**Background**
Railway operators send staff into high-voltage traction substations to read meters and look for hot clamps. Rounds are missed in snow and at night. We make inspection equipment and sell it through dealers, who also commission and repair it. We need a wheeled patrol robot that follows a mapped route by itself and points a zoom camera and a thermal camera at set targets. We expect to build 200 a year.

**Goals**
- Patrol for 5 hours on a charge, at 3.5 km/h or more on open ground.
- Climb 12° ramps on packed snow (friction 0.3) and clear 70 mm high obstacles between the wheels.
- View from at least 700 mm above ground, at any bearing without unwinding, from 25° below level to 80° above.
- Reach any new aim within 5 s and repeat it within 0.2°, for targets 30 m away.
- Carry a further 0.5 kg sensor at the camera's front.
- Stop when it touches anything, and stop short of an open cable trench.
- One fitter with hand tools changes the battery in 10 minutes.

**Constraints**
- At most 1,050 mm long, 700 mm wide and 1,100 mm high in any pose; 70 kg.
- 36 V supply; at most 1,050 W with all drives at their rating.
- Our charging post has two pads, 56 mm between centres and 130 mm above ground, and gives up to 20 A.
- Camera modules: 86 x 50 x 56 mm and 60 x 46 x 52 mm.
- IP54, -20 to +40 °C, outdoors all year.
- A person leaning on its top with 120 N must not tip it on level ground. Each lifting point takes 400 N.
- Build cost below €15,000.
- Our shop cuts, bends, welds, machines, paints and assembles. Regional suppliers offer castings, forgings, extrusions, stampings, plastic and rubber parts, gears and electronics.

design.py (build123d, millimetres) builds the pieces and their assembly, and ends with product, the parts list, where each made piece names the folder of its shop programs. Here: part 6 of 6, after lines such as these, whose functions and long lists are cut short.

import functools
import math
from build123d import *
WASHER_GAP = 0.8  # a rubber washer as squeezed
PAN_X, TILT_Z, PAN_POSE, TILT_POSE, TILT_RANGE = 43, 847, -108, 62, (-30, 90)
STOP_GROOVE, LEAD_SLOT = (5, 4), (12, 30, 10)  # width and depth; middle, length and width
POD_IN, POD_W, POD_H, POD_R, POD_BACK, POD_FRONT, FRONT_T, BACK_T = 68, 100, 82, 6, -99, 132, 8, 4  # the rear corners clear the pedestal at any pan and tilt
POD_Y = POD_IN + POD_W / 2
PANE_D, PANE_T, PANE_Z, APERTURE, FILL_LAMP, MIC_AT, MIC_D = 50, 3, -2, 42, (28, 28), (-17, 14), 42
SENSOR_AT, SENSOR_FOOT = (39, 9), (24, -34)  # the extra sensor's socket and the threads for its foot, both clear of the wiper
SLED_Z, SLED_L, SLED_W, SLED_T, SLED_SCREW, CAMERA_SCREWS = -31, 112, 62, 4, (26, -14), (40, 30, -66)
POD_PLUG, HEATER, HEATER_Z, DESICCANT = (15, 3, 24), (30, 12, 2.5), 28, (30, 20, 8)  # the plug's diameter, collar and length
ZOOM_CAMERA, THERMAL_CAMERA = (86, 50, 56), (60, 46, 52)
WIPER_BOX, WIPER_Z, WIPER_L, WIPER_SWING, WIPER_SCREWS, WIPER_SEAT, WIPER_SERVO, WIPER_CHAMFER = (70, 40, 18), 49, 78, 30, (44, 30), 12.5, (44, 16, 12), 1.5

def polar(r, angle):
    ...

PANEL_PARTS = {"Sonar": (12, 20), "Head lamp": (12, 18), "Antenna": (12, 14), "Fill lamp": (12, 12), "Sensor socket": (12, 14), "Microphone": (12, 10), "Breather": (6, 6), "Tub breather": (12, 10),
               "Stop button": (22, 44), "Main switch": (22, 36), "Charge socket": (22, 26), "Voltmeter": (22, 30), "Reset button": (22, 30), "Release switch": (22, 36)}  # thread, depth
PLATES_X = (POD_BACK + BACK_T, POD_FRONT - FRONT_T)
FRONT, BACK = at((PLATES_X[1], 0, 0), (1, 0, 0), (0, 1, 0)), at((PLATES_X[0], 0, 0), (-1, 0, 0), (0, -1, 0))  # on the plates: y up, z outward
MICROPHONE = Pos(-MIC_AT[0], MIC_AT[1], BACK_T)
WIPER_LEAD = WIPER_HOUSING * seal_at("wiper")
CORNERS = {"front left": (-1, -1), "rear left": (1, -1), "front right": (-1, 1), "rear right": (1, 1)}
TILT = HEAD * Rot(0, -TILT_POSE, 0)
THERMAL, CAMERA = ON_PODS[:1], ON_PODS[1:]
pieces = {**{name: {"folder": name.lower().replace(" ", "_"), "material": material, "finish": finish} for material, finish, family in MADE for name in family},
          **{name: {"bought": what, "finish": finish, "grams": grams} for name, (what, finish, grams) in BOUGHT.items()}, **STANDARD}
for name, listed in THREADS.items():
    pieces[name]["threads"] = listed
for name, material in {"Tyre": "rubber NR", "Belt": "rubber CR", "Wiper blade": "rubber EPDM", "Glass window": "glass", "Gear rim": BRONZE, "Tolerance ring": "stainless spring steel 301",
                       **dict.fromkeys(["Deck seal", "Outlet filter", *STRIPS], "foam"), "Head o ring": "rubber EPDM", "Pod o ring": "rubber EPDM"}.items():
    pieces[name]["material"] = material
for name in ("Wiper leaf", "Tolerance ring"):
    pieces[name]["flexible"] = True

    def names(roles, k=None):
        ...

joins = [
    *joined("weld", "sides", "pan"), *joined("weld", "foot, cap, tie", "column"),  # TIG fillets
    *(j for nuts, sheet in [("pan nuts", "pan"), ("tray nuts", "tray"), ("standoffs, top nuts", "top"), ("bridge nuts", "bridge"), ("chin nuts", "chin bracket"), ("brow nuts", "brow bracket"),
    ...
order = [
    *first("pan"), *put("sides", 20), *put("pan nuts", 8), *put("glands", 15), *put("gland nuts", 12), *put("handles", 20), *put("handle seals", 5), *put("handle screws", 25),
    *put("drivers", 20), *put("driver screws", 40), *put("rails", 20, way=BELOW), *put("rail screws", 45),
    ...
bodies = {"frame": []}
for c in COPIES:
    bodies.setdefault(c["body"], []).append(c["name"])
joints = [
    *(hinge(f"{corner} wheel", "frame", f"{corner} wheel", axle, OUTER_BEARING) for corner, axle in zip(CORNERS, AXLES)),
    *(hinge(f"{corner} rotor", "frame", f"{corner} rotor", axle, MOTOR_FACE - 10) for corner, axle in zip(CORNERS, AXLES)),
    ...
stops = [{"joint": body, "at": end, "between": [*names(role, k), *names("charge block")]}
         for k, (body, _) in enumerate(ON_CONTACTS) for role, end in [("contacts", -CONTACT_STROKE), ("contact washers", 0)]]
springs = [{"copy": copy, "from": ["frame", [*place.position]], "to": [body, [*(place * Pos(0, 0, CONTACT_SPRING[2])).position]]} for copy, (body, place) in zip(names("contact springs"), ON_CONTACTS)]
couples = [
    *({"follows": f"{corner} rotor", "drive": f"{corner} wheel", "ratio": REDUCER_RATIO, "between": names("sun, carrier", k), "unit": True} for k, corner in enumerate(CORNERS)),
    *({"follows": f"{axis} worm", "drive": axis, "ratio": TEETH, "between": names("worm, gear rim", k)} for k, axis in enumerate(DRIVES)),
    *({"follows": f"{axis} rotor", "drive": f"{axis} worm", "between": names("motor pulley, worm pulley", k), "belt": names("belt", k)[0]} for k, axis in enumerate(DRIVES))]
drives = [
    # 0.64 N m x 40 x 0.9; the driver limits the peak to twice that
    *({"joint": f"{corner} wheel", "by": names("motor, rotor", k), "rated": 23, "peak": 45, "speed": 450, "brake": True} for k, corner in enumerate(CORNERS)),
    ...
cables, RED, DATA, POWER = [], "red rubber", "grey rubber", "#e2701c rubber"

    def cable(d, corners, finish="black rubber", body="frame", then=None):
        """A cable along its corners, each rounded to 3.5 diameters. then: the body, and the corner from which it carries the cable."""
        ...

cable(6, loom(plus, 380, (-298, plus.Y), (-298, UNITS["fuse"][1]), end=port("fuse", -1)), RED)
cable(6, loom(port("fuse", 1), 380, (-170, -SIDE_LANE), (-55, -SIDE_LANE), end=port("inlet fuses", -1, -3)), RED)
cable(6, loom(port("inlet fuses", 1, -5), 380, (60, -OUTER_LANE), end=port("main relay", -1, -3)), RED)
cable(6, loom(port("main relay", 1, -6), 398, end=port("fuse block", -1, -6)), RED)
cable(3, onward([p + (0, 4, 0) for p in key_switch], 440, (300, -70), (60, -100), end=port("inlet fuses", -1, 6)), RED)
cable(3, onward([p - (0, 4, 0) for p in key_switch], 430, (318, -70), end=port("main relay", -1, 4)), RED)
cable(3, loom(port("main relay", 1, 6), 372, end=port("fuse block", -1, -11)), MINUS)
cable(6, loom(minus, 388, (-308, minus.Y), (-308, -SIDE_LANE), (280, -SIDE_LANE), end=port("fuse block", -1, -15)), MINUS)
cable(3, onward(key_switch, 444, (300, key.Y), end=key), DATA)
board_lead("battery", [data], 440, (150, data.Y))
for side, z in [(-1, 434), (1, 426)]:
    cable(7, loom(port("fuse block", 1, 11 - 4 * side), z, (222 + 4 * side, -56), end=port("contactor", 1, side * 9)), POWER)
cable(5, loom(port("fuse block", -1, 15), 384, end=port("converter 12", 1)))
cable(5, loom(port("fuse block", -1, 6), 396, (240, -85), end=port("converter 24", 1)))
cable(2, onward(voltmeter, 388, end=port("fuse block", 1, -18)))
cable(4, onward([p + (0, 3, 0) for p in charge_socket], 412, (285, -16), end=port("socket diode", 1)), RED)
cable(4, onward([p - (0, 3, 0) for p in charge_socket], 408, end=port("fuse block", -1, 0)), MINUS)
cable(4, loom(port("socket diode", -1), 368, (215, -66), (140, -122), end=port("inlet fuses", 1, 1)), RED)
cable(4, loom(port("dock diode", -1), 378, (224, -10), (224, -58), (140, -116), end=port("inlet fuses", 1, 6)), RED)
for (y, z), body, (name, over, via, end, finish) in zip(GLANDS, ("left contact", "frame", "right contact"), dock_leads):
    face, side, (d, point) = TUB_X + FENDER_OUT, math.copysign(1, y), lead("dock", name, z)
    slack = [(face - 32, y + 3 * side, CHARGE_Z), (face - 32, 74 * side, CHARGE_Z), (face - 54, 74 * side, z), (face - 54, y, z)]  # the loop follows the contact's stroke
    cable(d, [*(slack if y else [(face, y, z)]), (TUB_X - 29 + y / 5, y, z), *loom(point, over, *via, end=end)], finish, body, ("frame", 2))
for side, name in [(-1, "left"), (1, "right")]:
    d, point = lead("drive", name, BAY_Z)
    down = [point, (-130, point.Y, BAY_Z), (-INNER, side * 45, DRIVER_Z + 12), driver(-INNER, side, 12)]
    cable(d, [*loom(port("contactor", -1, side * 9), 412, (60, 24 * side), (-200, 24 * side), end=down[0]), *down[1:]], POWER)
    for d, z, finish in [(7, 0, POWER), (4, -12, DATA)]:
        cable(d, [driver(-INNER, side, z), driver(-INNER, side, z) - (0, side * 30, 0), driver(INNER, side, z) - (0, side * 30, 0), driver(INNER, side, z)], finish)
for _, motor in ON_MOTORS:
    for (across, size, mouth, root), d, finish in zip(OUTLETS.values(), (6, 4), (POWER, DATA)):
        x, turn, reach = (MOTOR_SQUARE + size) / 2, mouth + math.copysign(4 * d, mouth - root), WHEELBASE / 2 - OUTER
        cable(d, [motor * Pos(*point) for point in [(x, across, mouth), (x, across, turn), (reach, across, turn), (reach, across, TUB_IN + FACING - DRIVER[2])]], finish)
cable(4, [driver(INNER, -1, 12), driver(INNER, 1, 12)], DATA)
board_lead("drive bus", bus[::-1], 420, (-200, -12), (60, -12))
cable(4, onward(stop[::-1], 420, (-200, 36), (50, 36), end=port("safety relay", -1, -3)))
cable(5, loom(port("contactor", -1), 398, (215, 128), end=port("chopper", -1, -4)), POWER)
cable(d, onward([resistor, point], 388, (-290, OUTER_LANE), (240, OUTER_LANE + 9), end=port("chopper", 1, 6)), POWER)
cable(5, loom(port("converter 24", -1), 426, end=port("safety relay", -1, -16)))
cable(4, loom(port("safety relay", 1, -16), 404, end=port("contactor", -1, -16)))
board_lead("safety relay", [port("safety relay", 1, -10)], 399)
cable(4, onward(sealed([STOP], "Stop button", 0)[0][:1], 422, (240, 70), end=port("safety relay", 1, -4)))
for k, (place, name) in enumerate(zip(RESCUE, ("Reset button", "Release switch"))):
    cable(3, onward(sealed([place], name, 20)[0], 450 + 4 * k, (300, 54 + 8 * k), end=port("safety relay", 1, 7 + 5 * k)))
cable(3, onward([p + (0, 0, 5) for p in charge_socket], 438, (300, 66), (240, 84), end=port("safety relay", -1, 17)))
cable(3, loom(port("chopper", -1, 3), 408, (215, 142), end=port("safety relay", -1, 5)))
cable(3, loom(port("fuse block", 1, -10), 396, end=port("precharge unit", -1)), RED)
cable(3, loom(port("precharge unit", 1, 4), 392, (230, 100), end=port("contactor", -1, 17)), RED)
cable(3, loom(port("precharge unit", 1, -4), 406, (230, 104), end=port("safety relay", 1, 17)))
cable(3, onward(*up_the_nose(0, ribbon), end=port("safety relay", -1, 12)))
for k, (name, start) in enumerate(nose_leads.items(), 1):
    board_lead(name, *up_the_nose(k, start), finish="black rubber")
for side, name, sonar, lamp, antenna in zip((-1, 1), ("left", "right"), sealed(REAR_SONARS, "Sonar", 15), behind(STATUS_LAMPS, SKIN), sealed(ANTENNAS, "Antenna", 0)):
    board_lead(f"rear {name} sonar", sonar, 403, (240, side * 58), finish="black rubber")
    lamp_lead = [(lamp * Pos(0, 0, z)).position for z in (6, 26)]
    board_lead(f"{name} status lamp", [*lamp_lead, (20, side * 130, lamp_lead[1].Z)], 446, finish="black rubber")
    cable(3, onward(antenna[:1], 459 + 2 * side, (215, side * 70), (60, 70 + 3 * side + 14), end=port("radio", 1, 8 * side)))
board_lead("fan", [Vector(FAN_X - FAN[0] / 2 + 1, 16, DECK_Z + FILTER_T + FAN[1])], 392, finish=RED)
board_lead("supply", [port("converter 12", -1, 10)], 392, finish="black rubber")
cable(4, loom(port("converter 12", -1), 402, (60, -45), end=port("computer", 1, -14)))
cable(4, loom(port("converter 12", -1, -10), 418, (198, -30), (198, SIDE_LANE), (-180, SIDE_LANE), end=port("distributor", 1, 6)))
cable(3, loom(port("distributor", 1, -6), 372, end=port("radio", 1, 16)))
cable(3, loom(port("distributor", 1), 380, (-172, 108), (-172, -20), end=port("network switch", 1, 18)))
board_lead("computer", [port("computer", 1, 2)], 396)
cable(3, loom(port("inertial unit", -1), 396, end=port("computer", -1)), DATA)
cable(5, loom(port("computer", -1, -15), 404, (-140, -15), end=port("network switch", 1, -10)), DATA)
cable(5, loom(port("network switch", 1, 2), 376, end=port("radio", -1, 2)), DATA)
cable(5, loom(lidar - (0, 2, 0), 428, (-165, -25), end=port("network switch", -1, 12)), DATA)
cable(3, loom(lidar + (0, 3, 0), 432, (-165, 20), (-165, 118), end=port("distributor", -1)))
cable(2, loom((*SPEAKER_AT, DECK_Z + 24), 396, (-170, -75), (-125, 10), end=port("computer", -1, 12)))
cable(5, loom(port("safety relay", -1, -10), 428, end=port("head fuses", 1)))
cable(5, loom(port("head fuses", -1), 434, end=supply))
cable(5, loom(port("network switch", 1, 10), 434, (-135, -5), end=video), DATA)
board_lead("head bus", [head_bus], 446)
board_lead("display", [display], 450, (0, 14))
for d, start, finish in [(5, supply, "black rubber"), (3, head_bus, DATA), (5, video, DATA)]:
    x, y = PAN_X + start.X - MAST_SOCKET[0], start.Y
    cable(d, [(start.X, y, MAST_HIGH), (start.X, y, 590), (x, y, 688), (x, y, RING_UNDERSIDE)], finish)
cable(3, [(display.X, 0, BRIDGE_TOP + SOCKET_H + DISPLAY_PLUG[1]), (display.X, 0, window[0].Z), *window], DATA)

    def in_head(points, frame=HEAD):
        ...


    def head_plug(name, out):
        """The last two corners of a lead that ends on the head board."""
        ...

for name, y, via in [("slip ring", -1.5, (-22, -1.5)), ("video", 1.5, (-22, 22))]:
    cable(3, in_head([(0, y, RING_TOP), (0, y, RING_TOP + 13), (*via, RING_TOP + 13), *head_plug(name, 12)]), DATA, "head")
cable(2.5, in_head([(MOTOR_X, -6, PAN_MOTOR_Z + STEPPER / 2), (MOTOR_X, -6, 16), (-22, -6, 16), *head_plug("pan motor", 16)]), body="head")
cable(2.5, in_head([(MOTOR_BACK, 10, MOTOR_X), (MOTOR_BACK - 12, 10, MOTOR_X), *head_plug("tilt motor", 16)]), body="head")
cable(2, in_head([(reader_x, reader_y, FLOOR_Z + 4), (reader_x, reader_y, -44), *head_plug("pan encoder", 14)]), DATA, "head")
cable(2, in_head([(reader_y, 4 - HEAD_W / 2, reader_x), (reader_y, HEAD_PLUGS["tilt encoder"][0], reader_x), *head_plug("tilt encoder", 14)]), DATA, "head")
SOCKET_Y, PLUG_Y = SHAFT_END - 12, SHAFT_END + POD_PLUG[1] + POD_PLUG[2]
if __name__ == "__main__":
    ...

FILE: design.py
    for side, name, length in [(-1, "thermal pod", THERMAL_CAMERA[0]), (1, "camera pod", ZOOM_CAMERA[0])]:
        back, y, z, over = PLATES_X[1] + CAMERA_SCREWS[2] - length / 2, side * POD_Y, side * 2, HEATER_Z + 1
        shaft = [(-24, LEAD_SLOT[0] - side * 20, z), (0, LEAD_SLOT[0] + side * 2, z), (0, side * SOCKET_Y, z)]
        cable(3.5, in_head(head_plug(name, 16)[::-1]) + in_head(shaft, TILT), DATA, "head", ("pods", 3))
        cable(3.5, in_head([(1, side * PLUG_Y, -2), (1, y, -2), (back, y, -2)], TILT), DATA, "pods")
        lamp, x = POD_FRONT + WASHER_GAP - PANEL_PARTS["Fill lamp"][1], WIPER_LEAD.position.X
        microphone = (BACK * MICROPHONE * Pos(0, 0, WASHER_GAP - PANEL_PARTS["Microphone"][1])).position + (0, y, 0)
        loads = [[(PLATES_X[1] - HEATER[2], y + side * 9, over)]]  # each lead's corners, from its load
        if side > 0:
            loads += [[(POD_FRONT - 3 - WIPER_SERVO[0], y, WIPER_Z), (x, y, WIPER_Z), (x, y, over)], *([(lamp, y + k * FILL_LAMP[0], FILL_LAMP[1])] for k in (-1, 1)),
                      [(POD_FRONT + WASHER_GAP - PANEL_PARTS["Sensor socket"][1], y + SENSOR_AT[0], SENSOR_AT[1])]]
        else:
            cable(2, in_head([microphone, (back, microphone.Y, microphone.Z)], TILT), body="pods")
        for k, corners in enumerate(loads):
            u, w = polar(4, 70 + 45 * k)
            cable(2, in_head([*corners, (u, *corners[-1][1:]), (u, side * (PLUG_Y + 18), w), (u, side * PLUG_Y, w)], TILT), body="pods")

    product = {
        "name": "Substation inspection robot", "yearly": 200,
        "pieces": pieces, "bodies": bodies, "joins": joins, "joints": joints, "stops": stops, "springs": springs, "couples": couples, "drives": drives, "cables": cables, "order": order,
        "rolls": {"along": [-1, 0, 0], "wheels": [[f"{corner} wheel", *names("tyre", k)] for k, corner in enumerate(CORNERS)]},
        "tools": [{"on": names("camera front")[0], "at": [*(CAMERA[0][1] * FRONT * Pos(0, SENSOR_FOOT[1], FRONT_T)).position], "payload_kg": 0.5}],
        "show": [{"move": {"roll": 500, "pan": -PAN_POSE, "tilt": -TILT_POSE}, "seconds": 2.2},
                 {"move": {"wiper": -2 * WIPER_SWING}, "seconds": 0.4}, {"move": {"wiper": 0}, "seconds": 0.4},
                 {"move": {"pan": 170, "tilt": -80}, "seconds": 1.3}, {"move": {"pan": 130, "tilt": 15}, "seconds": 1.5},
                 {"move": {"roll": 0, "pan": 0, "tilt": 0}, "seconds": 2.2}],
        # IP54: tub and the board's hood have gaskets, head and pods O-rings; tub, head and pods have breathers. The bay under the deck is shut by the deck's seal, the skirt and the seam strips;
        # the fan fills it with filtered air, which leaves through the filter foam over the nose. Its units and panel parts are bought sealed on all sides.
        "spec": {"grams": 70000, "volts": 36, "watts": 1050, "ip": 54, "run_hours": 5, "hot": {"Window heater-1": 40, "Window heater-2": 40},
                 "loads": [{"joint": "front left wheel", "newton_metres": 45}, {"on": "Handle-1", "newtons": 400, "way": [0, 0, 1]}]}}
